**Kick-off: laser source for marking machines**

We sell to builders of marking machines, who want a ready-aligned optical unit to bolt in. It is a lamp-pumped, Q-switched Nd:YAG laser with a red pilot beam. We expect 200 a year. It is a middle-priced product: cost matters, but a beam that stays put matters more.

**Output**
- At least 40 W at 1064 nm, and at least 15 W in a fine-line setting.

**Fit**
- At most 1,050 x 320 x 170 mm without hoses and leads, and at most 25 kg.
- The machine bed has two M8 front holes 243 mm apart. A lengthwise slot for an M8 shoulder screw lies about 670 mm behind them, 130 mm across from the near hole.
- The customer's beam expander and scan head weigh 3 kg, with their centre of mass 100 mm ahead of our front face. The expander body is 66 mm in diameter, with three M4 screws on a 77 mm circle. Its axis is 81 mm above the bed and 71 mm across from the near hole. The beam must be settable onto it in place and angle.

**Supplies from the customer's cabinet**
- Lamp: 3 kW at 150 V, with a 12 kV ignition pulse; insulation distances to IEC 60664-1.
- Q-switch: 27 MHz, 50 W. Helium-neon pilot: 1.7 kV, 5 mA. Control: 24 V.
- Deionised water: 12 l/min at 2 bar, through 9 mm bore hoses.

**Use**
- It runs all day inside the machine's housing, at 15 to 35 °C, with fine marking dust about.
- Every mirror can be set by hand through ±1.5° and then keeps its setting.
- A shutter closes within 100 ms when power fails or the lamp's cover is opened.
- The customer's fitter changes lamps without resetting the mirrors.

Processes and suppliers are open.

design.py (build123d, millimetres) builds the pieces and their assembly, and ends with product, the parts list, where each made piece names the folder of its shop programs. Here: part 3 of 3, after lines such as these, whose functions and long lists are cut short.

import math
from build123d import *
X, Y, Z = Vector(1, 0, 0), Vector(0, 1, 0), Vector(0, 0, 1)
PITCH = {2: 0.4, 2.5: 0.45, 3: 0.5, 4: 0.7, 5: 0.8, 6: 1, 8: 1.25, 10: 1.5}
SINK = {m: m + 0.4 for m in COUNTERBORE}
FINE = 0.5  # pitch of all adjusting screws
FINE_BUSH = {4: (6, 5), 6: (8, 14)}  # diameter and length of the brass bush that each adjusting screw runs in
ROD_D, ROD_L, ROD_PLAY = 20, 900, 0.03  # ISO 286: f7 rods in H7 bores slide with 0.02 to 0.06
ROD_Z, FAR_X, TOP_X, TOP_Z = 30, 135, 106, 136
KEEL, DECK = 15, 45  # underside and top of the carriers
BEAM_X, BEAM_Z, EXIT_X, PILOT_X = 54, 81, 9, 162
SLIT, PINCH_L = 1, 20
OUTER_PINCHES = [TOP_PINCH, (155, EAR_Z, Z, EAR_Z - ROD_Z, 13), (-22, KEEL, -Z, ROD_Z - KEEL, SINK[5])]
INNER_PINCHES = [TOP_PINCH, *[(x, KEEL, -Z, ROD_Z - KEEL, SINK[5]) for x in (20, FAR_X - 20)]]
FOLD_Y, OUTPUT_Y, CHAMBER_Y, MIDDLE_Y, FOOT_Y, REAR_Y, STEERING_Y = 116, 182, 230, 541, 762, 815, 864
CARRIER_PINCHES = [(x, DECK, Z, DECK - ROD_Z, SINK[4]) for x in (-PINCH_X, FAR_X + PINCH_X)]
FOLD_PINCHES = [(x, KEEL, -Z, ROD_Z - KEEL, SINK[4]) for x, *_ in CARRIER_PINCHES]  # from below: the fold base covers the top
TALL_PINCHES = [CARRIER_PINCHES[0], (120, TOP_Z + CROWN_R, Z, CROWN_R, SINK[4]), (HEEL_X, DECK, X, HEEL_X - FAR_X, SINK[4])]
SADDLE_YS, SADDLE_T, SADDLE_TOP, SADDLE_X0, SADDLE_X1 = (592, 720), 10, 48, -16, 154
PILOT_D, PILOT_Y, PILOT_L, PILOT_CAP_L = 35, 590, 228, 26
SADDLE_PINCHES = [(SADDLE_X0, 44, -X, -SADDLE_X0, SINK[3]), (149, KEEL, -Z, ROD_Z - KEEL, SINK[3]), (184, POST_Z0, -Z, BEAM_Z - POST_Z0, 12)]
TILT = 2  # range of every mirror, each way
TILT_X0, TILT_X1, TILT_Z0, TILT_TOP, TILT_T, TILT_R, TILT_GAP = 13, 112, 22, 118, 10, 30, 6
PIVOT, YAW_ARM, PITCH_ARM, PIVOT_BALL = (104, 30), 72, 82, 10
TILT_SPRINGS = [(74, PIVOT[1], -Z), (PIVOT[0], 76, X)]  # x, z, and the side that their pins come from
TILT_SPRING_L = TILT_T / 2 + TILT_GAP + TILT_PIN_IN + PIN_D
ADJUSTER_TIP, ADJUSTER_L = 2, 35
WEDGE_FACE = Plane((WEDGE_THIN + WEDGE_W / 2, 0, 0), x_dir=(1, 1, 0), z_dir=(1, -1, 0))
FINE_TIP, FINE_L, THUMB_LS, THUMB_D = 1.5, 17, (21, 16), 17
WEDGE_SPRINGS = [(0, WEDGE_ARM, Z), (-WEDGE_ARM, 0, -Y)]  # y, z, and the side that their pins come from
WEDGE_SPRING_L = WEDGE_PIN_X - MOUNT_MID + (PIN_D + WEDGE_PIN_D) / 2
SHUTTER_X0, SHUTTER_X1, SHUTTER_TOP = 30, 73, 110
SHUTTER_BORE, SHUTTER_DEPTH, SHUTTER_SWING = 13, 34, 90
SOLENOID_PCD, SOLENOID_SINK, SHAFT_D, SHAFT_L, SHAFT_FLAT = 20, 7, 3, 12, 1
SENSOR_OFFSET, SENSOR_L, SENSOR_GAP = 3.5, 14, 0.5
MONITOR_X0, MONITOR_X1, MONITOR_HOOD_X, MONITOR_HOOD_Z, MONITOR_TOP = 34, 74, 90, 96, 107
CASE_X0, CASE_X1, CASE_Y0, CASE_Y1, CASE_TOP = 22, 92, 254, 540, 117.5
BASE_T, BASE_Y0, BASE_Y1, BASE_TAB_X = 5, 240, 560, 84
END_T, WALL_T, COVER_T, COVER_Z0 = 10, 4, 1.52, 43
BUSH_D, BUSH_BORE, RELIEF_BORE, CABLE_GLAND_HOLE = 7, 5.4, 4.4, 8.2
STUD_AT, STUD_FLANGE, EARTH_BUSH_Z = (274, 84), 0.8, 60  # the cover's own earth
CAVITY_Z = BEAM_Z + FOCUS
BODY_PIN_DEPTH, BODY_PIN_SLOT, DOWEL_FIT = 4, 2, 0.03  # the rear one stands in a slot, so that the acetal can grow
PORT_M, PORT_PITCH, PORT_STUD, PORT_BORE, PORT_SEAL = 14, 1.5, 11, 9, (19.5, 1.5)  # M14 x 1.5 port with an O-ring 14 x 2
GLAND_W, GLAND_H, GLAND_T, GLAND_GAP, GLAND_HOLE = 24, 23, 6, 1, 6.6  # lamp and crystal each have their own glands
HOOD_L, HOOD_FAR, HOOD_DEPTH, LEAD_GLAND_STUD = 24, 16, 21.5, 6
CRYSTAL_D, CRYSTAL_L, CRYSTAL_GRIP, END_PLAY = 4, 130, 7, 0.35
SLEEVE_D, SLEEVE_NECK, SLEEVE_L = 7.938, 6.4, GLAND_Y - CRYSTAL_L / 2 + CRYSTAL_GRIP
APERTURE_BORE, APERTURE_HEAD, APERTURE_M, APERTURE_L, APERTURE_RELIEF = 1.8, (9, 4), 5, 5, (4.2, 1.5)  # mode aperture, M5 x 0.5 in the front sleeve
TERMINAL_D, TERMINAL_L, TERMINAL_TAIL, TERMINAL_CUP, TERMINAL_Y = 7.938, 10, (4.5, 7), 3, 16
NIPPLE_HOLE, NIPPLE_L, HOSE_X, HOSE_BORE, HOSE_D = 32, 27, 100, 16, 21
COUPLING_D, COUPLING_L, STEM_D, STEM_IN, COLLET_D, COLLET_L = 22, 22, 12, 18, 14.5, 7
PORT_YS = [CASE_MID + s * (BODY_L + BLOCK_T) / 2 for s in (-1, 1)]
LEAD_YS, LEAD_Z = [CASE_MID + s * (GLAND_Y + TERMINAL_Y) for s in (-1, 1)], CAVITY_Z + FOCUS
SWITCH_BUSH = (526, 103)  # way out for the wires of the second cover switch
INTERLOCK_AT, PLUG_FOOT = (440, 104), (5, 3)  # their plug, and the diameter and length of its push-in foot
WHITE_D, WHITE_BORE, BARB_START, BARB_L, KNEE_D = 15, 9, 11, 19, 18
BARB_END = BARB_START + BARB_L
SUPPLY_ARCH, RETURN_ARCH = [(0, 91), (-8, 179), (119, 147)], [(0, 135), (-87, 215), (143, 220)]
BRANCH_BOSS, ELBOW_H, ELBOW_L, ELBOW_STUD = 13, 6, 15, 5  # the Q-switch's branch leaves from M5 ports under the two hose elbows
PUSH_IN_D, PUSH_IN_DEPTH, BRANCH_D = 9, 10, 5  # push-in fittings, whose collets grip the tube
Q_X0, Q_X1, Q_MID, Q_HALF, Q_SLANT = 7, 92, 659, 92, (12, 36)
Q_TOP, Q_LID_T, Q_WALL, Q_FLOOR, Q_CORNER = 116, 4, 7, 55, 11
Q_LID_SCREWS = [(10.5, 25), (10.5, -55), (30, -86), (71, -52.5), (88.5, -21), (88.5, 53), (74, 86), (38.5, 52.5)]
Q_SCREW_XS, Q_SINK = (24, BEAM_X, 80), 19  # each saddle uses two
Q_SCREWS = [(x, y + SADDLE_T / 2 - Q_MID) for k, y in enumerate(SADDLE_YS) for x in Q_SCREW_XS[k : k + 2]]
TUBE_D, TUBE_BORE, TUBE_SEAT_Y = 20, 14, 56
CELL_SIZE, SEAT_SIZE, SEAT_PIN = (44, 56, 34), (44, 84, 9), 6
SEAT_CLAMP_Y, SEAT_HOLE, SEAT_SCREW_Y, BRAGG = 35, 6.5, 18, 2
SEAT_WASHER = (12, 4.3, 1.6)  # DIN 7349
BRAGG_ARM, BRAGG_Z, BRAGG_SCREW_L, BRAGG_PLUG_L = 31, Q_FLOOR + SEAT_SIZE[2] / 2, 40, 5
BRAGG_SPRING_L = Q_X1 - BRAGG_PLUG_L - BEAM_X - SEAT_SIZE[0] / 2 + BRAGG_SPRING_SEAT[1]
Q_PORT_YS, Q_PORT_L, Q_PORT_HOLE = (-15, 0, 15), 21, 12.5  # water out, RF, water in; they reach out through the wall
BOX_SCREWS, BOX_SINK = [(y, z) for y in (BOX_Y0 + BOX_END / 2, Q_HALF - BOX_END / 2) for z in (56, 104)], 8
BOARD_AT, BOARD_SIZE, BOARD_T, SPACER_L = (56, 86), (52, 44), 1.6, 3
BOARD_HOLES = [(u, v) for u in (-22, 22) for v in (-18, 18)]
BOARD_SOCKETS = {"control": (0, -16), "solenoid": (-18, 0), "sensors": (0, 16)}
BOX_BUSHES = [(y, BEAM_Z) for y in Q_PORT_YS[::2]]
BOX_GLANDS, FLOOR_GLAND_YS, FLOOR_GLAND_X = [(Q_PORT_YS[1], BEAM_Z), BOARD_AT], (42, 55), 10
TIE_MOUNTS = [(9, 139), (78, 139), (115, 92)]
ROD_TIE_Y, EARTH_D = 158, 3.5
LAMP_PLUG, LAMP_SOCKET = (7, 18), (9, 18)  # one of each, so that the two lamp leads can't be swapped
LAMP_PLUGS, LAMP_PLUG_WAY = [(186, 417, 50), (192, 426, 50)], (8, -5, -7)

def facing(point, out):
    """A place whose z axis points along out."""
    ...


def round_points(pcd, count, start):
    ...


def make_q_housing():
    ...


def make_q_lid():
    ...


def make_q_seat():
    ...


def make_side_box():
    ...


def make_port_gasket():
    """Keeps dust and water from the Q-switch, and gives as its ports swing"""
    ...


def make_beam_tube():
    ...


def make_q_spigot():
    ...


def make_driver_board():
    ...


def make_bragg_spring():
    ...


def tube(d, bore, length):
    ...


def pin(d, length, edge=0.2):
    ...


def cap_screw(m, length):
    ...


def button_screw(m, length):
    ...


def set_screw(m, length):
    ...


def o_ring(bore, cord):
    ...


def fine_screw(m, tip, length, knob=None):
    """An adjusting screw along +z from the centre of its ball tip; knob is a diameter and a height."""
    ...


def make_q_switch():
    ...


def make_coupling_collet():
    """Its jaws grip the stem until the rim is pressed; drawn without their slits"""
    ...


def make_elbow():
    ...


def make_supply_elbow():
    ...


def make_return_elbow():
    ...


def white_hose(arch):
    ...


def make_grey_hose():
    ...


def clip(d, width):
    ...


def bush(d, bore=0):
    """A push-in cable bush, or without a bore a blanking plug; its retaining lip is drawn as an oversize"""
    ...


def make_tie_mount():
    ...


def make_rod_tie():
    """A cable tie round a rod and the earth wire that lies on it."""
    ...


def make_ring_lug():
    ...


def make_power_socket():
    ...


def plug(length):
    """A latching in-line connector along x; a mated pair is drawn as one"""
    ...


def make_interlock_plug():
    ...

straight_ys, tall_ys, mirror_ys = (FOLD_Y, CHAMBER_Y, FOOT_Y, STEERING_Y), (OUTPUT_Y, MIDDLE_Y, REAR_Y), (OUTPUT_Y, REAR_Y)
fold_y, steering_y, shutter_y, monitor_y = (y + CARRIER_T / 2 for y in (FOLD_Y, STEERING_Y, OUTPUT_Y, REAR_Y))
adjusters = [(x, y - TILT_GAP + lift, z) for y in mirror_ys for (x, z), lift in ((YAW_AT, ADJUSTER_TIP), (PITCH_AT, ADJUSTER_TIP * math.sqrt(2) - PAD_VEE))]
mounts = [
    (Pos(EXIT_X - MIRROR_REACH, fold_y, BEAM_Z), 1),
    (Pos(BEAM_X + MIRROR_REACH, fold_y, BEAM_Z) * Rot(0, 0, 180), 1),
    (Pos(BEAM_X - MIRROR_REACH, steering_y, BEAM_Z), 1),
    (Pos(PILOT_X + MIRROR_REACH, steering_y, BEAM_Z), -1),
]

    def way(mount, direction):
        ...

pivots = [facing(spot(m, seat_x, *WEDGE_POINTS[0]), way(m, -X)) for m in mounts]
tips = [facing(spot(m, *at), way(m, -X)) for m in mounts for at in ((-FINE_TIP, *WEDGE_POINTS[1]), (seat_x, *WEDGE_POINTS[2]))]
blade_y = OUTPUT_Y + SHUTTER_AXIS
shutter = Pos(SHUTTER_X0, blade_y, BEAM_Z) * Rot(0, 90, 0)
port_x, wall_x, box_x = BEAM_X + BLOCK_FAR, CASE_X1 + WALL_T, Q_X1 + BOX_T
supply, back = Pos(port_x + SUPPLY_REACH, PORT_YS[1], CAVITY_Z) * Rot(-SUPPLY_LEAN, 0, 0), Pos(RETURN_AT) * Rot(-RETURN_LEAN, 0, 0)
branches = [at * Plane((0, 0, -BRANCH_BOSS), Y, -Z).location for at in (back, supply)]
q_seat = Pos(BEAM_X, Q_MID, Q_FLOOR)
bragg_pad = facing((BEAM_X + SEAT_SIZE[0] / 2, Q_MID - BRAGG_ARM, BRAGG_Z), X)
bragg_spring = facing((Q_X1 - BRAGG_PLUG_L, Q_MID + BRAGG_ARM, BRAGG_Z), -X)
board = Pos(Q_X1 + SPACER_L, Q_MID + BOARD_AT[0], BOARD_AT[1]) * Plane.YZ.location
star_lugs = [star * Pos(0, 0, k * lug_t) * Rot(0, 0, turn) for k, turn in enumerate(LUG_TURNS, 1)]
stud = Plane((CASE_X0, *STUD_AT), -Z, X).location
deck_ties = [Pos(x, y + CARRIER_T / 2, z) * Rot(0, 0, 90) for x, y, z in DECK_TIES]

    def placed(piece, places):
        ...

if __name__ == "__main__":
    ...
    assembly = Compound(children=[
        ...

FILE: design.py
        facing((port_x + COUPLING_L, PORT_YS[1], CAVITY_Z), X) * make_coupling_collet(),  # Coupling collet-1
        supply * make_supply_elbow(),  # Supply elbow-1
        back * make_return_elbow(),  # Return elbow-1
        *placed(o_ring(14, 2), [facing((port_x - PORT_SEAL[1] / 2, y, CAVITY_Z), X) for y in PORT_YS]),  # Nipple seal
        *placed(make_elbow(), branches),  # Branch elbow
        Pos(HOSE_X, PORT_YS[0], CAVITY_Z) * make_grey_hose(),  # Grey hose-1
        supply * white_hose(SUPPLY_ARCH),  # Supply hose-1
        back * white_hose(RETURN_ARCH),  # Return hose-1
        *placed(clip(HOSE_D, 8), [Plane(at + X * 4, Z, X).location for at in (Vector(HOSE_X, PORT_YS[0], CAVITY_Z), back.position + X * BARB_START)]),  # Hose clip
        *placed(clip(WHITE_D, 8), [at * Pos(0, 0, BARB_START + 6) for at in (supply, back)]),  # Small hose clip

        Pos(0, Q_MID) * make_q_housing(),  # Q housing-1
        *placed(cap_screw(3, PINCH_L), [facing((x, Q_MID + y, KEEL + Q_SINK), -Z) for x, y in Q_SCREWS]),  # Housing screw
        Pos(0, Q_MID, Q_TOP) * make_q_lid(),  # Q lid-1
        *placed(cap_screw(2.5, 8), [Pos(x, Q_MID + y, Q_TOP + Q_LID_T - 2.5) for x, y in Q_LID_SCREWS]),  # Lid screw
        Pos(BEAM_X, Q_MID, SADDLE_TOP - 1) * pin(SEAT_PIN, 16, 0.4),  # Seat dowel-1
        q_seat * make_q_seat(),  # Q seat-1
        q_seat * Pos(0, 0, SEAT_SIZE[2]) * make_q_switch(),  # Bragg cell-1
        *placed(cap_screw(3, 10), [q_seat * facing((0, s * SEAT_SCREW_Y, SINK[3]), -Z) for s in (-1, 1)]),  # Seat screw
        *placed(tube(*SEAT_WASHER), [facing((BEAM_X, Q_MID + s * SEAT_CLAMP_Y, SADDLE_TOP), -Z) for s in (-1, 1)]),  # Clamp washer
        *placed(cap_screw(4, 16), [facing((BEAM_X, Q_MID + s * SEAT_CLAMP_Y, SADDLE_TOP - SEAT_WASHER[2]), -Z) for s in (-1, 1)]),  # Clamp screw
        bragg_pad * Pos(0, 0, FINE_TIP) * fine_screw(4, FINE_TIP, BRAGG_SCREW_L),  # Bragg adjuster-1
        bragg_spring * make_bragg_spring(),  # Bragg spring-1
        facing((Q_X1, Q_MID + BRAGG_ARM, BRAGG_Z), X) * set_screw(6, BRAGG_PLUG_L),  # Spring screw-1
        Pos(Q_X1, Q_MID, BEAM_Z) * Plane.YZ.location * make_port_gasket(),  # Port gasket-1
        facing((BEAM_X, Q_MID - TUBE_SEAT_Y, BEAM_Z), -Y) * make_beam_tube(),  # Beam tube-1
        facing((BEAM_X, Q_MID + Q_HALF, BEAM_Z), Y) * make_q_spigot(),  # Q spigot-1
        Pos(Q_X1, Q_MID) * make_side_box(),  # Side box-1
        *placed(cap_screw(3, PINCH_L), [facing((box_x - BOX_SINK, Q_MID + y, z), X) for y, z in BOX_SCREWS]),  # Box screw
        *placed(bush(BUSH_D, BUSH_BORE), [facing((box_x, Q_MID + y, z), X) for y, z in BOX_BUSHES]),  # Box grommet
        board * make_driver_board(),  # Driver board-1
        *placed(tube(6, 3.2, SPACER_L), [board * Pos(u, v, -SPACER_L) for u, v in BOARD_HOLES]),  # Board spacer
        *placed(button_screw(3, 10), [board * Pos(u, v, BOARD_T) for u, v in BOARD_HOLES]),  # Board screw

        *placed(make_tie_mount(), [*[Pos(x, 0, z) * Rot(90, 0, turn) for (x, z), turn in zip(TIE_MOUNTS, (0, 0, 90))], Pos(BEAM_X, shutter_y, SHUTTER_TOP), *deck_ties]),  # Tie mount
        Plane((FAR_X, ROD_TIE_Y, ROD_Z), Z, Y).location * make_rod_tie(),  # Rod tie-1
        *placed(make_ring_lug(), [*star_lugs, Pos(-20, -4, 95) * Rot(90, 0, 80), stud * Pos(0, 0, STUD_FLANGE)]),  # Earth lug
        Plane((CASE_X0 - COVER_T, 312, 62), Z, -X).location * plug(36),  # Solenoid plug-1
        Plane((wall_x, *INTERLOCK_AT), Y, X).location * make_interlock_plug(),  # Interlock plug-1
        Pos(311, 499) * Rot(0, 0, -64) * plug(58),  # Sensor plug-1
        Pos(253, 550) * Rot(0, 0, -77) * plug(30),  # Control plug-1
        facing(LAMP_PLUGS[0], LAMP_PLUG_WAY) * pin(*LAMP_PLUG, 1),  # Power plug-1
        facing(LAMP_PLUGS[1], LAMP_PLUG_WAY) * make_power_socket(),  # Power socket-1
    ])

    def copies(name, first, last=None):
        return [f"{name}-{k}" for k in range(first, (last or first) + 1)]

    def nth(name, k, each=1):
        """The copies that belong to the k-th of several like groups, counted from 0."""
        return copies(name, k * each + 1, (k + 1) * each)

    def put(names, direction, travel=60):
        return {"put": [names] if isinstance(names, str) else names, "from": direction, "travel": travel}

    def group(name, first, *steps):
        return {"group": name, "steps": [{"put": [first]}, *steps]}

    def slid(name, y):
        return put(name, Y, ROD_L + 60 - y)

    # Pieces
    ALU, ACETAL, STAINLESS = "aluminium 6061-T6", "acetal (POM)", "stainless steel"
    IVORY = "#e8e8e2"

    def made(names, material, finish, **more):
        return {name: {"folder": name.lower().replace(" ", "_"), "material": material, "finish": finish, **more} for name in names}

    def bought(what, finish, material, grams, **more):
        return {"bought": what, "finish": finish, "material": material, "grams": grams, **more}

    def thread(d, pitch, start, end, male=True):
        return {"male": male, "d": d, "pitch": pitch, "from": start, "to": end}

    def adjusting_screw(m, length, head, grams):
        return bought(f"ball-tipped fine adjusting screw M{m}x0.5 x {length}, {head}", STAINLESS, "stainless steel 303", grams, threads=[thread(m, FINE, Z * length, Z * m / 2)])

    def thread_bush(m, grams):
        d, length = FINE_BUSH[m]
        return bought(f"thread bush M{m}x0.5, {d} x {length}", "brass", "brass C360", grams, threads=[thread(m, FINE, Z * length, (0, 0, 0), False)])

    def seal(size):
        return {"bought": f"ORING {size}", "material": "rubber EPDM"}

    screws = {
        "ISO4762 M5x20": ["Plate screw", "Foot screw"],
        "ISO4762 M4x65": ["Body screw"],
        "ISO4762 M4x35": ["End block screw"],
        "ISO4762 M4x20": ["Carrier screw", "Column screw", "Fold base screw", "Block screw"],
        "ISO4762 M4x16": ["Cell pinch screw", "End plate screw", "Clamp screw", "Earth screw"],
        "ISO4762 M4x12": ["Base screw"],
        "ISO4762 M4x10": ["Bracket screw"],
        "ISO4762 M3x40": ["Solenoid screw"],
        "ISO4762 M3x30": ["Hood screw"],
        "ISO4762 M3x20": ["Saddle screw", "Housing screw", "Box screw"],
        "ISO4762 M3x16": ["Fold plate screw", "Steering screw"],
        "ISO4762 M3x10": ["Gland screw", "Seat screw"],
        "ISO4762 M2.5x12": ["Cell screw"],
        "ISO4762 M2.5x8": ["Lid screw"],
        "ISO4762 M2x16": ["Switch screw"],
        "ISO10642 M2x8": ["Ring screw"],
        "ISO7380 M3x12": ["Wall screw", "Cavity lid screw"],
        "ISO7380 M3x10": ["Board screw"],
        "ISO7380 M2.5x8": ["Cover screw", "Fold hood screw"],
        "ISO4026 M6x5": ["Spring screw"],
        "ISO4026 M2.5x4": ["Blade set screw"],
        "ISO4035 M6x0.5": ["Lock nut"],
        "ISO4035 M5x0.5": ["Sensor nut"],
        "ISO4032 M4": ["Earth nut"],
        "ISO2338 5x12": ["Body dowel"],
    }
    solenoid = "rotary solenoid actuator 26 mm, 24 V 4 W, 90 degrees, with return spring and stops"
    pilot = "helium-neon laser head 35 x 254, 1.7 kV 9 W"
    grommet = bought("push-in grommet for a 7 mm hole", "black rubber", "rubber EPDM", 0.2)
    spring_pin = bought("spring pin ISO 8752 2.5 x 16", STAINLESS, "stainless spring steel 301", 0.4)
    coupling = "push-in hose fitting M14x1.5 with O-ring and release collet for a 12 mm stem"
    branch_port = thread(5, PITCH[5], -Z * BRANCH_BOSS, -Z * PORT_BORE / 2, False)
    pieces = {
        **made([
            "Inner plate", "Outer plate", "Fold carrier", "Chamber carrier", "Middle carrier", "Foot carrier", "Steering carrier", "Mirror carrier",
            "Rear foot", "Saddle", "Tilt plate", "Mirror cell", "Cell retainer", "Fold base", "Fold plate", "Fold bracket", "Steering plate",
            "Left steering plate", "Wedge", "Left wedge", "Wedge ring", "Shutter block", "Monitor block", "Chamber base", "Chamber spigot",
            "Q housing", "Q lid", "Q seat", "Beam tube", "Q spigot", "Side box",
        ], ALU, "aluminium"),
        **made(["Front end plate", "Rear end plate", "Far wall", "Cavity body", "End block", "Gland"], ACETAL, f"{IVORY} plastic"),
        **made(["Shutter blade", "Cavity lid"], "stainless steel 304", STAINLESS),
        **made(["Crystal sleeve"], "stainless steel 304", STAINLESS, threads=[thread(APERTURE_M, FINE, -Z * GLAND_T, Z * (APERTURE_L + 1 - GLAND_T), False)]),
        **made(["Cover"], "aluminium 5052-H32", f"{IVORY} paint"),
        **made(["Fold hood"], "aluminium 5052-H32", "aluminium"),
        **made(["Reflector"], "brass C360", "gold"),
        **made(["Lamp terminal"], "brass C360", "brass"),
        **made(["Mode aperture"], "brass C360", "brass", threads=[thread(APERTURE_M, FINE, Z * APERTURE_RELIEF[1], Z * APERTURE_L)]),
        **made(["End reflector"], "brass C260", "gold"),
        **made(["Front lamp gland", "Rear lamp gland"], "PTFE", "white plastic"),
        **made(["Port gasket"], "foam", "black rubber"),
        **made(["Tilt spring", "Wedge spring", "Bragg spring"], "stainless spring steel 301", STAINLESS),
        **made(["Driver board"], "FR4", "green plastic"),
        **{name: {"bought": size, "finish": STAINLESS} for size, names in screws.items() for name in names},
        "Rod": bought("hard-chromed precision shaft 20 f7 x 900", "chrome", "hardened shaft steel", 2210),
        "Pivot ball": bought(f"hardened stainless ball {PIVOT_BALL} G10", STAINLESS, "stainless steel 420", 4),
        "Clamp washer": bought("heavy washer DIN 7349 M4", STAINLESS, "stainless steel 304", 1.2),
        "Mirror adjuster": adjusting_screw(6, ADJUSTER_L, "knurled knob", 12),
        "Pivot screw": adjusting_screw(4, FINE_L - 2, "hexagon socket", 1.2),
        "Fold adjuster": adjusting_screw(4, FINE_L, "hexagon socket", 1.4),
        "Bragg adjuster": adjusting_screw(4, BRAGG_SCREW_L, "hexagon socket", 3.7),
        "Long thumb screw": adjusting_screw(4, THUMB_LS[0], "thumb wheel", 6.3),
        "Short thumb screw": adjusting_screw(4, THUMB_LS[1], "thumb wheel", 5.8),
        **dict.fromkeys(["Tilt pin", "Carrier pin", "Mount pin"], spring_pin),
        "Wedge pin": bought("round-head grooved pin ISO 8746 2 x 8", STAINLESS, "stainless steel 303", 0.3),
        "Seat dowel": bought("pull dowel ISO 8735 6 x 16", STAINLESS, "stainless steel 420", 3),
        **{f"{form} seat": bought(f"hardened kinematic seat 7 x 3.5, {form.lower()}", STAINLESS, "stainless steel 420", 0.9) for form in ("Flat", "Cone", "Vee")},
        "Fine bush": thread_bush(4, 0.7), "Adjuster bush": thread_bush(6, 2.8),
        # The pumped crystal is a lens of about 4 dioptres; with these two mirrors the resonator is stable from 2.7 to 8.
        "Output coupler": bought("output coupler 25.4 x 6.35, flat, 88 % at 1064 nm", "clear", "glass", 7),
        "Rear mirror": bought("laser mirror 25.4 x 6.35, concave R750, 99.8 % at 1064 nm, clear at 633 nm", "clear", "glass", 7),  # drawn flat
        "Beam splitter": bought("beam splitter cube 10 mm, 10 % reflected", "clear", "glass", 2.5),
        "Infrared stop": bought("toughened KG3 glass disc 20 x 3: passes 633 nm, optical density 4 at 1064 nm", "clear", "glass", 2.4),
        "Wedge mirror": bought("laser mirror 25.4 x 6.35, 45 degrees, 1064 and 633 nm", "chrome", "glass", 7),
        "Cell cushion": seal("23x1"), "Wedge cushion": seal("23x1"), "Block seal": seal("32x2"),
        "Crystal seal": seal("3.8x1"), "Gland seal": seal("7.5x2"), "Nipple seal": seal("14x2"),
        "Lid seal": bought("O-ring 104 x 2", "black rubber", "rubber EPDM", 1.2),
        "Pilot laser": bought(pilot, "black paint", ALU, 340),
        "Pilot cap": bought(pilot, "aluminium", ALU, 40),
        "Solenoid": bought(solenoid, "brass", "mild steel S235", 60, threads=[thread(3, PITCH[3], (x, y, 0), (x, y, -6), False) for x, y in round_points(SOLENOID_PCD, 2, 0)]),
        "Solenoid cap": bought(solenoid, "black plastic", "PA6", 3),
        "Solenoid shaft": bought(solenoid, STAINLESS, "stainless steel 303", 2),
        "Shutter sensor": bought("inductive sensor M5x0.5 x 14, range 1.5 mm, 24 V PNP", STAINLESS, "stainless steel 303", 2, threads=[thread(5, FINE, Z * SENSOR_L, (0, 0, 0))]),
        "Photodiode": bought("photodiode sensor in a TO-5 can with diffuser and 1 % grey glass", STAINLESS, "stainless steel 304", 2),
        "Bellows": bought("rubber bellows 24 x 44 x 46", "black rubber", "rubber CR", 14),
        "Dust collar": bought("soft open-celled foam ring 38 x 28 x 9, self-adhesive", "black rubber", "foam", 0.2),  # drawn squeezed
        "Bellows clip": bought("ear clip 30 x 3", STAINLESS, "stainless steel 304", 2),
        "Blanking plug": bought("blanking grommet for a 16 mm hole", "black rubber", "rubber EPDM", 1),
        **dict.fromkeys(["Wall grommet", "Box grommet"], grommet),
        "Switch grommet": bought("strain-relief grommet for a 7 mm hole and 4.5 mm cable", "black rubber", "rubber EPDM", 0.3),
        "Cable gland": bought("cable gland M8 for 3.5 to 5.5 mm cable", "black plastic", "PA6", 1.5, threads=[thread(8, PITCH[8], (0, 0, 0), (0, 0, -8))]),
        "Cable gland nut": bought("polyamide lock nut M8", "black plastic", "PA6", 0.3, threads=[thread(8, PITCH[8], (0, 0, 4), (0, 0, 0), False)]),
        "Lead gland": bought("cable gland M10 for 4 to 6.5 mm cable", "black plastic", "PA6", 2.5, threads=[thread(10, PITCH[10], (0, 0, 0), -Z * LEAD_GLAND_STUD)]),
        "Contact sleeve": bought("louvred contact sleeve for a 5 mm pin, 50 A", "gold", "phosphor bronze", 0.4, flexible=True),  # drawn without louvres
        "Serrated washer": bought("serrated washer DIN 6798 A 4.3", STAINLESS, "stainless steel 304", 0.2),  # drawn without teeth
        "Earth lock washer": bought("conical lock washer DIN 6796 M4", STAINLESS, "stainless spring steel 301", 0.3),  # drawn flat
        "Earth washer": bought("serrated washer DIN 6798 A 6.4", STAINLESS, "stainless steel 304", 0.3),  # drawn without teeth

        "Earth stud": bought("weld stud ISO 13918 PT M4 x 6", "aluminium", "aluminium 5052-H32", 0.2, threads=[thread(4, PITCH[4], Z * STUD_FLANGE, Z * 6)]),
        "Cover switch": bought("subminiature microswitch 19.8 x 6.4 x 10.2 with leaf lever, 30 V 3 A", "black plastic", "PBT-GF30", 2),
        "Flow tube": bought("quartz flow tube 12 x 1, cut to length", "clear", "glass", 11),
        "Crystal": bought("Nd:YAG laser crystal 4 f7 x 130", "#c9a6d8 plastic", "glass", 7.5),
        "Arc lamp": bought("water-cooled krypton arc lamp 8 x 240, 150 V 3 kW", "clear", "glass", 26),
        "Hose nipple": bought("hose nipple M14x1.5 for 16 mm hose", STAINLESS, "stainless steel 316", 41, threads=[thread(PORT_M, PORT_PITCH, (0, 0, 0), -Z * PORT_STUD)]),
        "Branch elbow": bought("push-in swivel elbow M5 with sealing ring for 5 mm tube", STAINLESS, "stainless steel 316", 9, threads=[thread(5, PITCH[5], (0, 0, 0), -Z * ELBOW_STUD)]),
        "Grey hose": bought("braided water hose 16 x 21", "#9ba1a6 plastic", "rubber EPDM", 60),
        "Supply hose": bought("braided silicone hose 9 x 15", "#dddccb plastic", "silicone", 30),
        "Return hose": bought("braided silicone hose 9 x 15", "#dddccb plastic", "silicone", 42),
        "Supply coupling": bought(coupling, f"{IVORY} plastic", ACETAL, 10, threads=[thread(PORT_M, PORT_PITCH, (0, 0, 0), -Z * PORT_STUD)]),
        "Coupling collet": bought(coupling, "grey plastic", ACETAL, 0.8, flexible=True),
        "Supply elbow": bought("stem elbow 12 for 9 mm hose, with an M5 port", f"{IVORY} plastic", ACETAL, 11, threads=[branch_port]),
        "Return elbow": bought("reducing hose elbow 16 to 9, with an M5 port", f"{IVORY} plastic", ACETAL, 11, threads=[branch_port]),
        "Small hose clip": bought("hose clip 15 x 8", STAINLESS, "stainless steel 304", 3),
        "Hose clip": bought("hose clip 21 x 8", STAINLESS, "stainless steel 304", 4),
        "Bragg cell": bought("water-cooled acousto-optic modulator 27 MHz 50 W with thermostat, flying lead and push-in ports for 5 mm tube", "gold", ALU, 240, threads=[thread(3, PITCH[3], (0, s * SEAT_SCREW_Y, 0), (0, s * SEAT_SCREW_Y, 7), False) for s in (-1, 1)]),
        "Board spacer": bought("nylon spacer 6 x 3.2 x 3", "white plastic", "PA6", 0.1),
        "Tie mount": bought("adhesive cable tie mount 19 x 19 with its tie", "white plastic", "PA6", 0.7),
        "Rod tie": bought("cable tie 4 x 150", "white plastic", "PA6", 0.6),
        "Earth lug": bought("ring terminal M4 for 2.5 mm2", "zinc steel", "copper", 1),
        "Solenoid plug": bought("keyed in-line connector, 2 poles", "black plastic", "PA6", 5),
        "Sensor plug": bought("keyed in-line connector, 6 poles", "black plastic", "PA6", 9),
        "Power plug": bought("touch-proof high-voltage supply plug, 1 pole, 25 A", "black plastic", "PA6", 3),
        "Power socket": bought("touch-proof high-voltage supply socket, 1 pole, 25 A", "black plastic", "PA6", 4),
        "Control plug": bought("keyed in-line connector, 5 poles", "black plastic", "PA6", 5),
        "Interlock plug": bought("keyed in-line connector, 3 poles, with push-in foot for a 5 mm hole", "black plastic", "PA6", 5),
    }

    # Bodies and joints
    bodies = {"frame": ["Inner plate-1"], "shutter": ["Solenoid shaft-1", "Shutter blade-1", "Blade set screw-1"], "bragg screw": ["Bragg adjuster-1"]}
    bodies["bragg cell"] = ["Q seat-1", "Bragg cell-1", "Flat seat-7", *[one for name in ("Seat screw", "Clamp screw", "Clamp washer") for one in copies(name, 1, 2)]]
    bragg_turn = round(360 * BRAGG_ARM * math.tan(math.radians(BRAGG - 0.2)) / FINE)
    joints = [
        {"name": "shutter", "type": "hinge", "on": "frame", "moves": "shutter", "at": shutter.position, "axis": X, "range": [0, SHUTTER_SWING]},
        {"name": "bragg angle", "type": "hinge", "on": "frame", "moves": "bragg cell", "at": q_seat.position, "axis": Z, "range": [-BRAGG, BRAGG], "holds_by": ["Clamp washer-1", "Q housing-1"]},
        {"name": "bragg screw", "type": "screw", "on": "frame", "moves": "bragg screw", "at": bragg_pad.position, "axis": -X, "pitch": FINE, "range": [-bragg_turn, bragg_turn]},
    ]
    followers = [{"joint": "bragg angle", "between": ["Flat seat-7", "Bragg adjuster-1"], "toward": 1}]
    springs = [{"copy": "Bragg spring-1", "from": ["frame", bragg_spring.position], "to": ["bragg cell", bragg_spring.position - X * BRAGG_SPRING_L]}]
    turns = {}

    def pads(n):
        return [f"Flat seat-{n}", f"Vee seat-{n}"]

    def kinematic_mount(name, carried, pivot, out, lands, pushers, coils, length):
        """A mirror on a ball, pulled by two springs against a yaw screw on a flat and a pitch screw in a vee."""
        bodies[name] = carried
        swing = [-TILT - 0.1, TILT + 0.1]
        joints.append({"name": name, "type": "ball", "on": "frame", "moves": name, "at": pivot, "axis": out, "range": {"tilt": swing, "lean": swing, "turn": [-0.3, 0.3]}})
        for (screw, tip), land, role, freedom, about in zip(pushers, lands, ("yaw", "pitch"), ("tilt", "lean"), (upright := out.cross(Y if abs(out.X) > 0.5 else X), out.cross(upright))):
            joint, arm = f"{name} {role}", out.cross(Vector(tip) - pivot).length
            bodies[joint], turns[joint] = [screw], round(360 * arm * math.tan(math.radians(TILT)) / FINE)
            # The range is that of the setting; like any such screw it can be wound right out
            joints.append({"name": joint, "type": "screw", "on": "frame", "moves": joint, "at": tip, "axis": out, "pitch": FINE, "range": [-turns[joint], turns[joint]]})
            lifts = about.cross(Vector(tip) - pivot).dot(out)
            followers.append({"joint": f"{name}.{freedom}", "between": [land, screw], "toward": -1 if lifts > 0 else 1})
        for coil, at in coils:
            fixed, moving = sorted((at.position, (at * Pos(0, 0, length)).position), key=out.dot)
            springs.append({"copy": coil, "from": ["frame", fixed], "to": [name, moving]})

    # Lock nuts and the Bragg cell's clamp screws are slackened for setting; they have no joints of their own
    optics = ("Output coupler-1", "Rear mirror-1")
    for k, name in enumerate(("output mirror", "rear mirror")):
        singles = ("Tilt plate", "Cell pinch screw", "Mirror cell", "Cell cushion", "Cell retainer")
        carried = [*[f"{piece}-{k + 1}" for piece in singles], optics[k], *nth("Cell screw", k, 3), *nth("Tilt pin", k, 2), *pads(k + 5)]
        pivot = Vector(PIVOT[0], mirror_ys[k] - TILT_GAP / 2, PIVOT[1])
        kinematic_mount(name, carried, pivot, -Y, pads(k + 5), zip(nth("Mirror adjuster", k, 2), adjusters[2 * k :]), zip(nth("Tilt spring", k, 2), tilt_springs[2 * k :]), TILT_SPRING_L)

    uprights = ["Fold plate-1", "Fold bracket-1", "Steering plate-1", "Left steering plate-1"]
    wedges = [*copies("Wedge", 1, 3), "Left wedge-1"]
    pushers = [nth("Fold adjuster", k, 2) for k in (0, 1)] + [[f"Long thumb screw-{n}", f"Short thumb screw-{n}"] for n in (1, 2)]
    mount_names = ("second fold", "first fold", "second pilot", "first pilot")
    for k, name in enumerate(mount_names):
        carried = [wedges[k], *[f"Wedge {piece}-{k + 1}" for piece in ("mirror", "cushion", "ring")], *nth("Ring screw", k, 2), *nth("Wedge pin", k, 2), f"Cone seat-{k + 1}", *pads(k + 1)]
        kinematic_mount(name, carried, pivots[k].position, way(mounts[k], X), pads(k + 1), zip(pushers[k], [at.position for at in tips[2 * k :]]), zip(nth("Wedge spring", k, 2), wedge_springs[2 * k :]), WEDGE_SPRING_L)

    on_three = ["Inner plate-1", "Outer plate-1", "Middle carrier-1", *copies("Mirror carrier", 1, 2)]
    on_two = ["Fold carrier-1", "Chamber carrier-1", "Foot carrier-1", "Steering carrier-1", *copies("Saddle", 1, 2)]
    joins = [
        *[[clamp, rod, "clamp"] for clamps, rods in ((on_three, 3), (on_two, 2)) for clamp in clamps for rod in copies("Rod", 1, rods)],
        *[[saddle, "Pilot laser-1", "clamp"] for saddle in copies("Saddle", 1, 2)],
        *[[f"Tilt plate-{k}", f"Mirror cell-{k}", "clamp"] for k in (1, 2)],
        *[[f"Pivot ball-{k}", f"Mirror carrier-{k}", "glue"] for k in (1, 2)],
        *[[one, holder, "glue"] for n, holder in enumerate(wedges + copies("Tilt plate", 1, 2), 1) for one in pads(n)],
        *[[f"Cone seat-{n}", wedge, "glue"] for n, wedge in enumerate(wedges, 1)], ["Flat seat-7", "Q seat-1", "glue"],
        *[[one, upright, "glue"] for k, upright in enumerate(uprights) for one in nth("Fine bush", k, 2)], ["Fine bush-9", "Q housing-1", "glue"],
        *[[one, f"Mirror carrier-{k + 1}", "glue"] for k in (0, 1) for one in nth("Adjuster bush", k, 2)],
        *[[one, "Chamber base-1", "press"] for one in copies("Body dowel", 1, 2)],
        *[join for k in (1, 2) for join in ([f"Contact sleeve-{k}", f"Lamp terminal-{k}", "solder"], [f"Contact sleeve-{k}", "Arc lamp-1", "clamp"])],
        ["Coupling collet-1", "Supply elbow-1", "clamp"], ["Port gasket-1", "Q housing-1", "glue"],
        *[[one, f"{holder}-{k + 1}", "press"] for name, holder in (("Tilt pin", "Tilt plate"), ("Carrier pin", "Mirror carrier")) for k in (0, 1) for one in nth(name, k, 2)],
        *[[one, holders[k], "press"] for name, holders in (("Mount pin", uprights), ("Wedge pin", wedges)) for k in range(4) for one in nth(name, k, 2)],
        *[[one, "Front end plate-1", "press"] for one in ("Chamber spigot-1", "Blanking plug-1", "Switch grommet-1")],
        *[[one, "Far wall-1", "press"] for one in copies("Wall grommet", 1, 4)],
        *[[one, "Side box-1", "press"] for one in copies("Box grommet", 1, 2)],
        ["Gland seal-2", "Arc lamp-1", "press"], ["Gland seal-3", "Arc lamp-1", "press"],  # the lamp floats in its squeezed O-rings
        ["Seat dowel-1", "Q housing-1", "press"], ["Beam tube-1", "Q housing-1", "glue"], ["Q spigot-1", "Q housing-1", "glue"],
        ["Bellows-1", "Chamber spigot-1", "press"], ["Bellows-1", "Shutter block-1", "press"], ["Bellows-2", "Q spigot-1", "press"],
        *[[f"Bellows clip-{k}", f"Bellows-{k}", "clamp"] for k in (1, 2)],
        # The hoses are stretched over barbs, which are drawn smooth
        *[[f"{hose} hose-1", f"{barb}-1", "press"] for hose, barb in (("Grey", "Hose nipple"), ("Grey", "Return elbow"), ("Supply", "Supply elbow"), ("Return", "Return elbow"))],
        *[[band, "Grey hose-1", "clamp"] for band in copies("Hose clip", 1, 2)],
        ["Small hose clip-1", "Supply hose-1", "clamp"], ["Small hose clip-2", "Return hose-1", "clamp"],
        *[[screw, upright, "glue"] for screw, upright in zip(copies("Pivot screw", 1, 4), uprights)],  # thread locker
        ["Blade set screw-1", "Shutter blade-1", "glue"],  # thread locker
        ["Dust collar-1", "Shutter block-1", "glue"],
        ["Photodiode-1", "Monitor block-1", "glue"], ["Beam splitter-1", "Monitor block-1", "glue"], ["Infrared stop-1", "Monitor block-1", "glue"],
        ["Earth stud-1", "Cover-1", "weld"],
        ["Solenoid plug-1", "Cover-1", "glue"],  # it unclips from an adhesive holder
        ["Interlock plug-1", "Far wall-1", "press"],
        *[[one, "Outer plate-1", "glue"] for one in copies("Tie mount", 1, 3)], ["Tie mount-4", "Shutter block-1", "glue"],
        *[[one, carrier, "glue"] for one, carrier in zip(copies("Tie mount", 5, 6), ("Chamber carrier-1", "Mirror carrier-1"))], ["Rod tie-1", "Rod-2", "tie"],
    ]

    # Order of assembly. For a lamp change: cover off, supply elbow unplugged, four body screws out from above; the cavity lifts off its dowels
    # and comes out to the near side, drawing hose and leads through the far wall. Only the lamp's glands come off, and base and earth star stay.
    # Adjusting screws, with their nuts on them, stand backed off until the slack springs are hooked; here they go straight home
    def wedge_mount(k):
        out, normal, m = way(mounts[k], X), way(mounts[k], WEDGE_FACE.z_dir), mounts[k]
        return [
            group(
                f"wedge {k + 1}", wedges[k],
                *[put(f"Wedge {piece}-{k + 1}", normal) for piece in ("mirror", "cushion", "ring")], put(nth("Ring screw", k, 2), normal),
                put([f"Cone seat-{k + 1}", *pads(k + 1)], -out),
            ),
            group(
                mount_names[k], uprights[k],
                put(nth("Fine bush", k, 2), out), put(nth("Wedge spring", k, 2), out),
                *[put(one, way(m, side)) for one, (_, _, side) in zip(nth("Mount pin", k, 2), WEDGE_SPRINGS)],
                put([f"Pivot screw-{k + 1}", *pushers[k]], -out), put(f"@wedge {k + 1}", out),
                # The wedge lies on the anvil, and its pins go in through the springs' eyes, which their heads then keep on.
                *[put(one, way(m, side)) for one, (_, _, side) in zip(nth("Wedge pin", k, 2), WEDGE_SPRINGS)],
            ),
        ]

    def resonator_mount(k, block):
        n = k + 1
        return [
            group(f"cell {n}", f"Mirror cell-{n}", put(optics[k], Y), put(f"Cell cushion-{n}", Y), put(f"Cell retainer-{n}", Y), put(nth("Cell screw", k, 3), -Y)),
            group(
                f"tilt plate {n}", f"Tilt plate-{n}", put(pads(k + 5), Y), put(f"@cell {n}", -Y), put(f"Cell pinch screw-{n}", -X), put(nth("Tilt spring", k, 2), Y),
                *[put(one, side) for one, (_, _, side) in zip(nth("Tilt pin", k, 2), TILT_SPRINGS)],
            ),
            group(
                f"mirror mount {n}", f"Mirror carrier-{n}", put([f"Pivot ball-{n}", *nth("Adjuster bush", k, 2)], -Y), put(nth("Lock nut", k, 2), Y), put(nth("Mirror adjuster", k, 2), Y),
                put(f"@tilt plate {n}", -Y), *[put(one, side) for one, (_, _, side) in zip(nth("Carrier pin", k, 2), TILT_SPRINGS)],
                put(block, Z, 120), put(nth("Block screw", k, 2), -Z),
            ),
        ]

    def pinched(name, k, pinches):
        return [put(one, pinch[2]) for one, pinch in zip(nth(name, k, len(pinches)), pinches)]

    ends = ((0, -Y), (1, Y))
    order = [
        {"put": ["Inner plate-1"]}, put(copies("Rod", 1, 3), Y, 120), *pinched("Plate screw", 0, INNER_PINCHES),
        put("Outer plate-1", -Y), *pinched("Plate screw", 1, OUTER_PINCHES),

        *wedge_mount(0), *wedge_mount(1),
        group(
            "fold", "Fold base-1", put("@second fold", Z), put(copies("Fold plate screw", 1, 2), -Z), put("@first fold", Z, 80), put(copies("Bracket screw", 1, 4), Z, 80),
            put("Fold carrier-1", -Z), put(copies("Fold base screw", 1, 2), -Z),
            put("Fold hood-1", Z, 80), put(copies("Fold hood screw", 1, 2), Z),
        ),
        slid("@fold", FOLD_Y), *pinched("Carrier screw", 0, FOLD_PINCHES),

        {"group": "solenoid", "steps": [{"put": ["Solenoid-1", "Solenoid shaft-1", "Solenoid cap-1"]}, put("Shutter blade-1", X), put("Blade set screw-1", -Y)]},
        group("shutter", "Shutter block-1", put("Dust collar-1", -Y), put("@solenoid", -X), put(copies("Solenoid screw", 1, 2), X), put("Shutter sensor-1", X), put("Sensor nut-1", X)),
        *resonator_mount(0, "@shutter"), slid("@mirror mount 1", OUTPUT_Y), *pinched("Column screw", 0, TALL_PINCHES),
        put("Bellows-1", Y), put("Bellows clip-1", Y),
        group("earth star", "Chamber carrier-1", *[put(one, Z) for one in ("Serrated washer-1", *copies("Earth lug", 1, 4), "Earth lock washer-1", "Earth screw-1")]),
        slid("@earth star", CHAMBER_Y), *pinched("Carrier screw", 1, CARRIER_PINCHES),

        *[group(f"sleeve {k + 1}", f"Crystal sleeve-{k + 1}", put(f"Crystal seal-{k + 1}", -out, 20)) for k, out in ends],
        group("crystal", "Crystal-1", put("@sleeve 1", -Y), put("@sleeve 2", Y)),
        *[group(f"end block {k + 1}", f"End block-{k + 1}", put(f"Block seal-{k + 1}", -out)) for k, out in ends],
        *[group(f"terminal {k + 1}", f"Lamp terminal-{k + 1}", put(f"Contact sleeve-{k + 1}", -out)) for k, out in ends],
        *[group(f"hood {n}", f"{end} lamp gland-1", put(f"@terminal {n}", X), put(f"Lead gland-{n}", X)) for n, end in enumerate(("Front", "Rear"), 1)],
        # The crystal goes in while the cavity is open, so that it is seen and guided.
        group(
            "cavity", "Cavity body-1", put("Reflector-1", Z), put(copies("End reflector", 1, 2), Z), put(copies("Flow tube", 1, 2), Y, 200),
            *[step for k, out in ends for step in (put(f"@end block {k + 1}", out), put(nth("End block screw", k, 4), out))],
            put("@crystal", Y, 260), put("Arc lamp-1", Y, 280),
            *[step for k, out in ends for step in (put(nth("Gland seal", k, 2), out), put(nth("Gland", k), out), put(nth("Gland screw", k, 2), out))],
            put("Reflector-2", Z), put("Lid seal-1", Z), put("Cavity lid-1", Z), put(copies("Cavity lid screw", 1, 8), Z), put("Mode aperture-1", -Y),
            *[step for k, out in ends for step in (put(f"@hood {k + 1}", out), put(nth("Hood screw", k, 2), out))],
            put(copies("Nipple seal", 1, 2), X), put("Hose nipple-1", X), put(["Supply coupling-1", "Coupling collet-1"], X),
        ),
        group("front end", "Front end plate-1", put(["Chamber spigot-1", "Blanking plug-1", "Switch grommet-1"], -Y), put("Cover switch-1", Y), put(copies("Switch screw", 1, 2), Y)),
        group("rear end", "Rear end plate-1", put("Cover switch-2", -Y), put(copies("Switch screw", 3, 4), -Y)),
        group("far wall", "Far wall-1", put(copies("Wall grommet", 1, 4), X)),
        group(
            "chamber", "Chamber base-1", put(copies("Body dowel", 1, 2), Z), put("@front end", -Y), put("@rear end", Z, 90), put(copies("End plate screw", 1, 4), -Z),
            put("@far wall", X), put(copies("Wall screw", 1, 4), X),
        ),
        slid("@chamber", BASE_Y0), slid("Middle carrier-1", MIDDLE_Y), *pinched("Column screw", 1, TALL_PINCHES),
        put("Serrated washer-2", Z, 100), put(copies("Base screw", 1, 4), Z, 120),
        {"put": ["@cavity"], "path": [Z * BODY_PIN_DEPTH, -X * 120]}, put(copies("Body screw", 1, 4), Z, 100),
        group("cover", "Cover-1", put("Earth stud-1", X), put("Earth washer-1", X), put("Earth lug-6", X), put("Earth nut-1", X)),
        put("@cover", Z, 100), put(copies("Cover screw", 1, 2), Z), put(copies("Cover screw", 3, 6), -X),

        group("bragg cell", "Bragg cell-1", put("Q seat-1", -Z), put(copies("Seat screw", 1, 2), -Z), put("Flat seat-7", X)),
        # Tubes and plugs go on while the side box stands off; it then slides home along its leads, and the glands are tightened.
        group("side box", "Side box-1", put(copies("Box grommet", 1, 2), X), put(copies("Cable gland", 1, 2), X), put(copies("Cable gland nut", 1, 2), -X), put(copies("Cable gland", 3, 4), -Z), {"put": copies("Cable gland nut", 3, 4), "path": [Z * 10, -X * 40]}),
        group(
            "q housing", "Q housing-1", put("Fine bush-9", X), put("Beam tube-1", -Y), put("Q spigot-1", Y),
            {"put": ["@bragg cell"], "path": [-X * 14, Z * 80]}, put("Seat dowel-1", -Z), put(copies("Clamp washer", 1, 2), -Z), put(copies("Clamp screw", 1, 2), -Z),
            put("Bragg adjuster-1", X), put("Bragg spring-1", X), put("Spring screw-1", X), put("Port gasket-1", X),
            put(copies("Board spacer", 1, 4), X), put("Driver board-1", X), put(copies("Board screw", 1, 4), X),
            put("@side box", X), put(copies("Box screw", 1, 4), X),
            put("Q lid-1", Z), put(copies("Lid screw", 1, 8), Z), put(copies("Saddle", 1, 2), -Z, 100), put(copies("Housing screw", 1, 4), -Z),
        ),
        slid("@q housing", CASE_Y1), *pinched("Saddle screw", 0, SADDLE_PINCHES)[:2], *pinched("Saddle screw", 1, SADDLE_PINCHES)[:2],
        group("foot", "Foot carrier-1", put("Rear foot-1", -Y), put(copies("Foot screw", 1, 2), Y)),
        slid("@foot", FOOT_Y), *pinched("Carrier screw", 2, CARRIER_PINCHES),
        put(["Pilot laser-1", "Pilot cap-1"], Y, 360), put(["Saddle screw-3", "Saddle screw-6"], -Z),
        group("rear bellows", "Bellows-2", put("Bellows clip-2", -Y)), put("@rear bellows", Y, 160),

        group("monitor", "Monitor block-1", put("Beam splitter-1", Y), put("Infrared stop-1", Y), put("Photodiode-1", X)),
        *resonator_mount(1, "@monitor"), slid("@mirror mount 2", REAR_Y), *pinched("Column screw", 2, TALL_PINCHES),
        *wedge_mount(2), *wedge_mount(3),
        group("steering", "Steering carrier-1", put("@second pilot", Z), put("@first pilot", Z, 80), put(copies("Steering screw", 1, 4), -Z)),
        slid("@steering", STEERING_Y), *pinched("Carrier screw", 3, CARRIER_PINCHES),

        group("supply hose", "Supply hose-1", put("Small hose clip-1", -Plane(supply).z_dir), put("Supply elbow-1", -Plane(supply).z_dir), put("Branch elbow-2", -Plane(supply).z_dir)),
        put("@supply hose", X, 120),
        group("return hose", "Return hose-1", put("Small hose clip-2", -Plane(back).z_dir), put("Return elbow-1", -Plane(back).z_dir), put("Branch elbow-1", -Plane(back).z_dir)),
        group("grey hose", "Grey hose-1", put(copies("Hose clip", 1, 2), -X), put("@return hose", -X)), put("@grey hose", X, 120),
        put(copies("Tie mount", 1, 3), -Y), put(copies("Tie mount", 4, 6), Z, 120), {"put": ["Rod tie-1"], "in_place": "tied"},
        put("Earth lug-5", -Y), put("Solenoid plug-1", -X), put("Interlock plug-1", X), put(["Sensor plug-1", "Control plug-1", "Power plug-1", "Power socket-1"], Z),
    ]

    # Supplies, all from the cabinet, which holds their fuses, the water flow switch and the stop button:
    #   lamp, 150 V 20 A and the 12 kV ignition pulse: two 4 mm2 high-voltage leads, gripped in the lamp glands; the front one ends in a plug, the rear one in a socket
    #   RF, 27 MHz 50 W: the Bragg cell's flying lead, a coaxial core and the pair of its thermostat, which cuts the RF driver at 50 C
    #   pilot, 1.7 kV 5 mA: the laser head's own two-pole lead
    #   24 V 0.3 A: control plug to J1 of the driver board, with the open command, the shut report and the cover report
    #     solenoid, 0.17 A: transistor and freewheel diode at J2, by the solenoid plug
    #     cover switch and shutter sensor: J3, by the sensor plug, both of six poles so that they can't be swapped with the control lead's five; an open cover drops the solenoid and the cabinet's lamp relay
    #     second cover switch: the 24 V for the control plug and the lamp relay runs through it, by the interlock plug of three poles
    #   earth: four lugs on a screw of their own in the chamber carrier; a serrated washer bonds the chamber base, and the cover's wire has a loop of slack
    def cable(d, finish, *points):
        points = [Vector(p) for p in points]
        steps = [(b - a).normalized() for a, b in zip(points, points[1:])]
        return {"d": d, "finish": finish, "through": [["frame", p, (a + b).normalized()] for p, a, b in zip(points, steps[:1] + steps, steps + steps[-1:])]}

    def out_of_box(x, y, z, outside=14):
        return [(x, y, z), (box_x - 9, y, z), (box_x + outside - 3, y, z), (box_x + outside, y, z)]

    def out_of_case(x, y, z, outside=14):
        return [(x, y, z), (wall_x - 9, y, z), (wall_x + outside, y, z)]

    def along_wall(z, first, last):
        return [(wall_x + 4, y, z) for y in (first, first + 20, last - 20, last)]

    def to_socket(name, *way_in):
        """From the top of a mated plug on the board to a gland, which way_in reaches in the board's u and v."""
        u, v = BOARD_SOCKETS[name]
        return [(board * Pos(*at)).position for at in [(u, v, BOARD_T + 1), (u, v, BOARD_T + 8), *way_in]]

    def down_from(y):
        return [(Q_X1 + FLOOR_GLAND_X, Q_MID + y, SADDLE_TOP + z) for z in (8, -3, -14)]

    sockets = {
        "sensors": [*to_socket("sensors", (0, 12, 12), (0, 6, 6)), *out_of_box(box_x - 11, Q_MID + BOARD_AT[0], BOARD_AT[1])],
        "control": [*to_socket("control", (0, -20, 12), (-1, -26, 8)), *down_from(FLOOR_GLAND_YS[1])],
        "solenoid": [*to_socket("solenoid", (-17, -6, 12), (-14, -20, 8)), *down_from(FLOOR_GLAND_YS[0])],
    }
    ports = [out_of_box(BEAM_X + CELL_SIZE[0] / 2 + Q_PORT_L, Q_MID + y, BEAM_Z, outside) for y, outside in zip(Q_PORT_YS, (3, 14, 3))]
    tubes = [[(at * Pos(ELBOW_L + x, 0, ELBOW_H)).position for x in (-4, 4)] for at in branches]
    leads = [out_of_case(BEAM_X + TERMINAL_L / 2 + TERMINAL_TAIL[1], y, LEAD_Z) for y in LEAD_YS]
    earths = [[(at * Pos(x, 0, 2.4)).position for x in (14, 18)] for at in star_lugs]
    slack = [(62, 269, 53), (44, 268, 52), (31, 281, 52), (44, 294, 52), (74, 294, 55), (87, 281, 65), (74, 268, 66), (54, 270, 60), (36, 274, 58)]
    BLACK, EARTH, WATER = "black rubber", "#cfc92c plastic", "#d8dcd8 plastic"
    cables = [
        cable(5, BLACK, *leads[0], (124, 284, 88), (118, 290, 71), (105, 303, 66), *along_wall(66, 325, 450), (112, 490, 62), (146, 524, 56), (175, 510, 60), (163, 467, 70), (164, 433, 68), LAMP_PLUGS[0]),
        cable(5, BLACK, *leads[1], (125, 516, 92), (137, 528, 68), (162, 534, 56), (181, 510, 60), (168, 468, 70), (169, 440, 68), LAMP_PLUGS[1]),
        cable(5, BLACK, *ports[1], (140, 657, 68), (132, 653, 53), (118, 648, 40), (108, 642, 18), (76, 630, 4), (30, 616, 3), (-12, 617, 3), (-69, 644, 3), (-103, 654, 3), (-118, 671, 3)),
        cable(5, BLACK, (PILOT_X, PILOT_Y - PILOT_CAP_L, BEAM_Z), (164, 552, 78), (184, 548, 58), (214, 584, 20), (243, 610, 4), (283, 597, 3), (318, 572, 3), (373, 582, 3), (452, 606, 3), (526, 612, 3)),
        cable(4.5, BLACK, *sockets["control"], (112, 706, 14), (140, 680, 8), (164, 634, 22), (186, 590, 34), (212, 578, 24), (235, 583, 12), (246, 576, 6), (249.6, 564.6, 6)),
        cable(5, BLACK, *sockets["sensors"], (140, 700, 92), (134, 672, 101), (126, 618, 102), (106, 582, 100), (85, 564, 106), (85, 544, 120), (94, 536, 122), (110, 524, 122), (120, 494, 126), (130, 472, 127), (149, 466, 116), (186, 477, 80), (220, 488, 50), (268, 513, 20), (289, 531, 9), (298.3, 525, 6)),
        cable(4.5, BLACK, (81, 268, 104), (85, 266, 105), (86.5, 260, 106), (86.5, 250, 106), (98, 230, 103), (122, 224, 100), (144, 244, 98), (183, 315, 84), (227, 404, 66), (245, 440, 54), (276, 506, 14), (288, 527, 9), (298.3, 525, 7)),
        cable(4, BLACK, (76.5, blade_y + SENSOR_OFFSET, BEAM_Z), (82, 201, 80), (86, 214, 76), (99, 244, 58), *along_wall(49, 290, 480), (130, 520, 46), (180, 524, 48), (197, 500, 58), (183, 451, 68), (181, 399, 62), (178, 362, 58), (183, 337, 58), (205, 339, 58), (234, 358, 59), (292, 416, 22), (322, 452, 7), (323.7, 473, 6)),
        cable(4.5, BLACK, *[(x, *SWITCH_BUSH) for x in (81, 88, 98, 102)], (110, 520, 105), (112, 508, 107), (107, 488, 107), (102, 468, 105), (102, 460, 104), (102, 455, 104)),
        cable(1.5, BLACK, (327, 474.6, 6), (335, 462, 6), (334, 454, 6), (327, 458, 6), (322, 472.2, 6)),  # bridge on the sensor plug
        cable(4.5, BLACK, (22, 207, 86), (22, 218, 82), (15, 248, 60), (14, 282, 40), (15, 304, 33), (15, 312, 44)),
        cable(4.5, BLACK, (15, 316, 44), (18, 324, 32), (40, 360, 24), (70, 480, 10), (84, 560, 8), (98, 620, 9), (102, 680, 13), *reversed(sockets["solenoid"])),
        cable(3, BLACK, (MONITOR_X1, monitor_y, BEAM_Z), (81, 828, 82), (86, 839, 90), (87, 841, 106), (87, 826, 118), (90, 800, 122), (104, 778, 104), (120, 758, 72), (119, 736, 54), (119, 716, 52), (119, 620, 52), (122, 596, 52), (150, 574, 52), (204, 577, 66), (243, 590, 70)),
        cable(BRANCH_D, WATER, *tubes[0], (172, 500, 36), (150, 526, 48), (130, 552, 60), (128, 590, 72), (130, 628, 80), *reversed(ports[0])),
        cable(BRANCH_D, WATER, *tubes[1], (128, 540, 72), (134, 600, 86), (134, 640, 92), (130, 664, 92), *reversed(ports[2])),
        cable(EARTH_D, EARTH, *earths[3], (138, 250, 66), (150, 256, 90), (165, 220, 92), (162, 160, 92), (155, 110, 88), (146, 60, 78), (136, 12, 68), (126, -6, 66), (116, -4, 78), (115, -4, 92), (112, -6, 116), (98, -6, 135), (78, -4, 139), (44, -4, 141), (9, -4, 139), (-10, -6, 137), (-18, -7, 123), (-17.6, -6.4, 108.8)),
        cable(EARTH_D, EARTH, *earths[1], *reversed(out_of_case(80, STUD_AT[0], EARTH_BUSH_Z, 2)), *slack, (stud * Pos(14, 0, 3.2)).position),
        cable(EARTH_D, EARTH, *earths[2], (136, 213, 54), (145, 193, 54), (139, 174, 50), (FAR_X, ROD_TIE_Y, ROD_Z + (ROD_D + EARTH_D) / 2), (136, 141, 48), (150, 108, 48)),
        cable(EARTH_D, EARTH, *earths[0], (92, 219, 38), (78, 218, 18), (40, 222, 9), (-12, 237, 10), (-36, 240, 10), (-48, 259, 10), (-40, 298, 10), (-28, 318, 10), (-11, 333, 10)),
    ]

    def walked(names, share):
        return {f"{name} {role}": round(share * sign * turns[f"{name} {role}"]) for name in names for role, sign in (("yaw", 1), ("pitch", -1))}

    pairs = (("first pilot", "second pilot"), ("rear mirror", "output mirror"), ("first fold", "second fold"))
    product = {
        "name": "Lamp-pumped Nd:YAG laser resonator on a three-rod rail",
        "yearly": 200,
        "part_of": "laser marking machine",
        "pieces": pieces,
        "bodies": bodies,
        "joins": joins,
        "joints": joints,
        "followers": followers,
        "springs": springs,
        "stops": [{"joint": "bragg angle", "at": s * BRAGG, "between": ["Clamp screw-1", "Q housing-1"]} for s in (-1, 1)],
        # The foam collar gives way to the output mirror's ring and the screw ends in it
        "bends": [["Bellows-2", "Mirror cell-2"], ["Port gasket-1", "Bragg cell-1"], *[["Dust collar-1", one] for one in ["Cell retainer-1", *copies("Cell screw", 1, 3)]]],  # cuff and gasket grip what passes through them and go with it
        "drives": [{"joint": "shutter", "by": ["Solenoid-1", "Solenoid shaft-1"], "rated": 0.002, "peak": 0.004, "speed": 1800, "brake": False}],
        "tools": [{"on": "Outer plate-1", "at": [EXIT_X, 0, BEAM_Z], "payload_kg": 3}],
        "carries": [{"on": ["Outer plate-1"], "newtons": 30}],
        "tolerances": {"Crystal sleeve": {"features": [{"at": Z * (SLEEVE_L - depth), "size": "H7"} for depth in (1, CRYSTAL_GRIP - 1)]}},
        "cables": cables,
        "order": order,
        "show": [
            {"move": {"shutter": SHUTTER_SWING}, "seconds": 0.5},
            {"move": walked(pairs[0], 0.9), "seconds": 1},
            {"move": {**walked(pairs[0], 0), **walked(pairs[1], 0.9)}, "seconds": 1},
            {"move": {**walked(pairs[1], 0), **walked(pairs[2], 0.9), "bragg screw": round(0.9 * bragg_turn)}, "seconds": 1},
            {"move": {**walked(pairs[2], 0), "bragg screw": 0}, "seconds": 1},
            {"light": True, "seconds": 1},
            {"move": {"shutter": 0}, "seconds": 0.5},
        ],
        "spec": {
            "grams": 20000,
            "volts": 150, "watts": 3000,
            # 12 l/min of deionised water carry the lamp's 3 kW away with a rise of 4 K, and keep its wall and the reflector near 65 C
            "flows": [{"of": "water", "bar": 2, "in": (supply * Pos(0, 0, BARB_END - 3)).position, "out": (back * Pos(0, 0, BARB_END - 3)).position}],
            "loads": [{"in": "Cavity body-1", "bar": 2}],
        },
    }
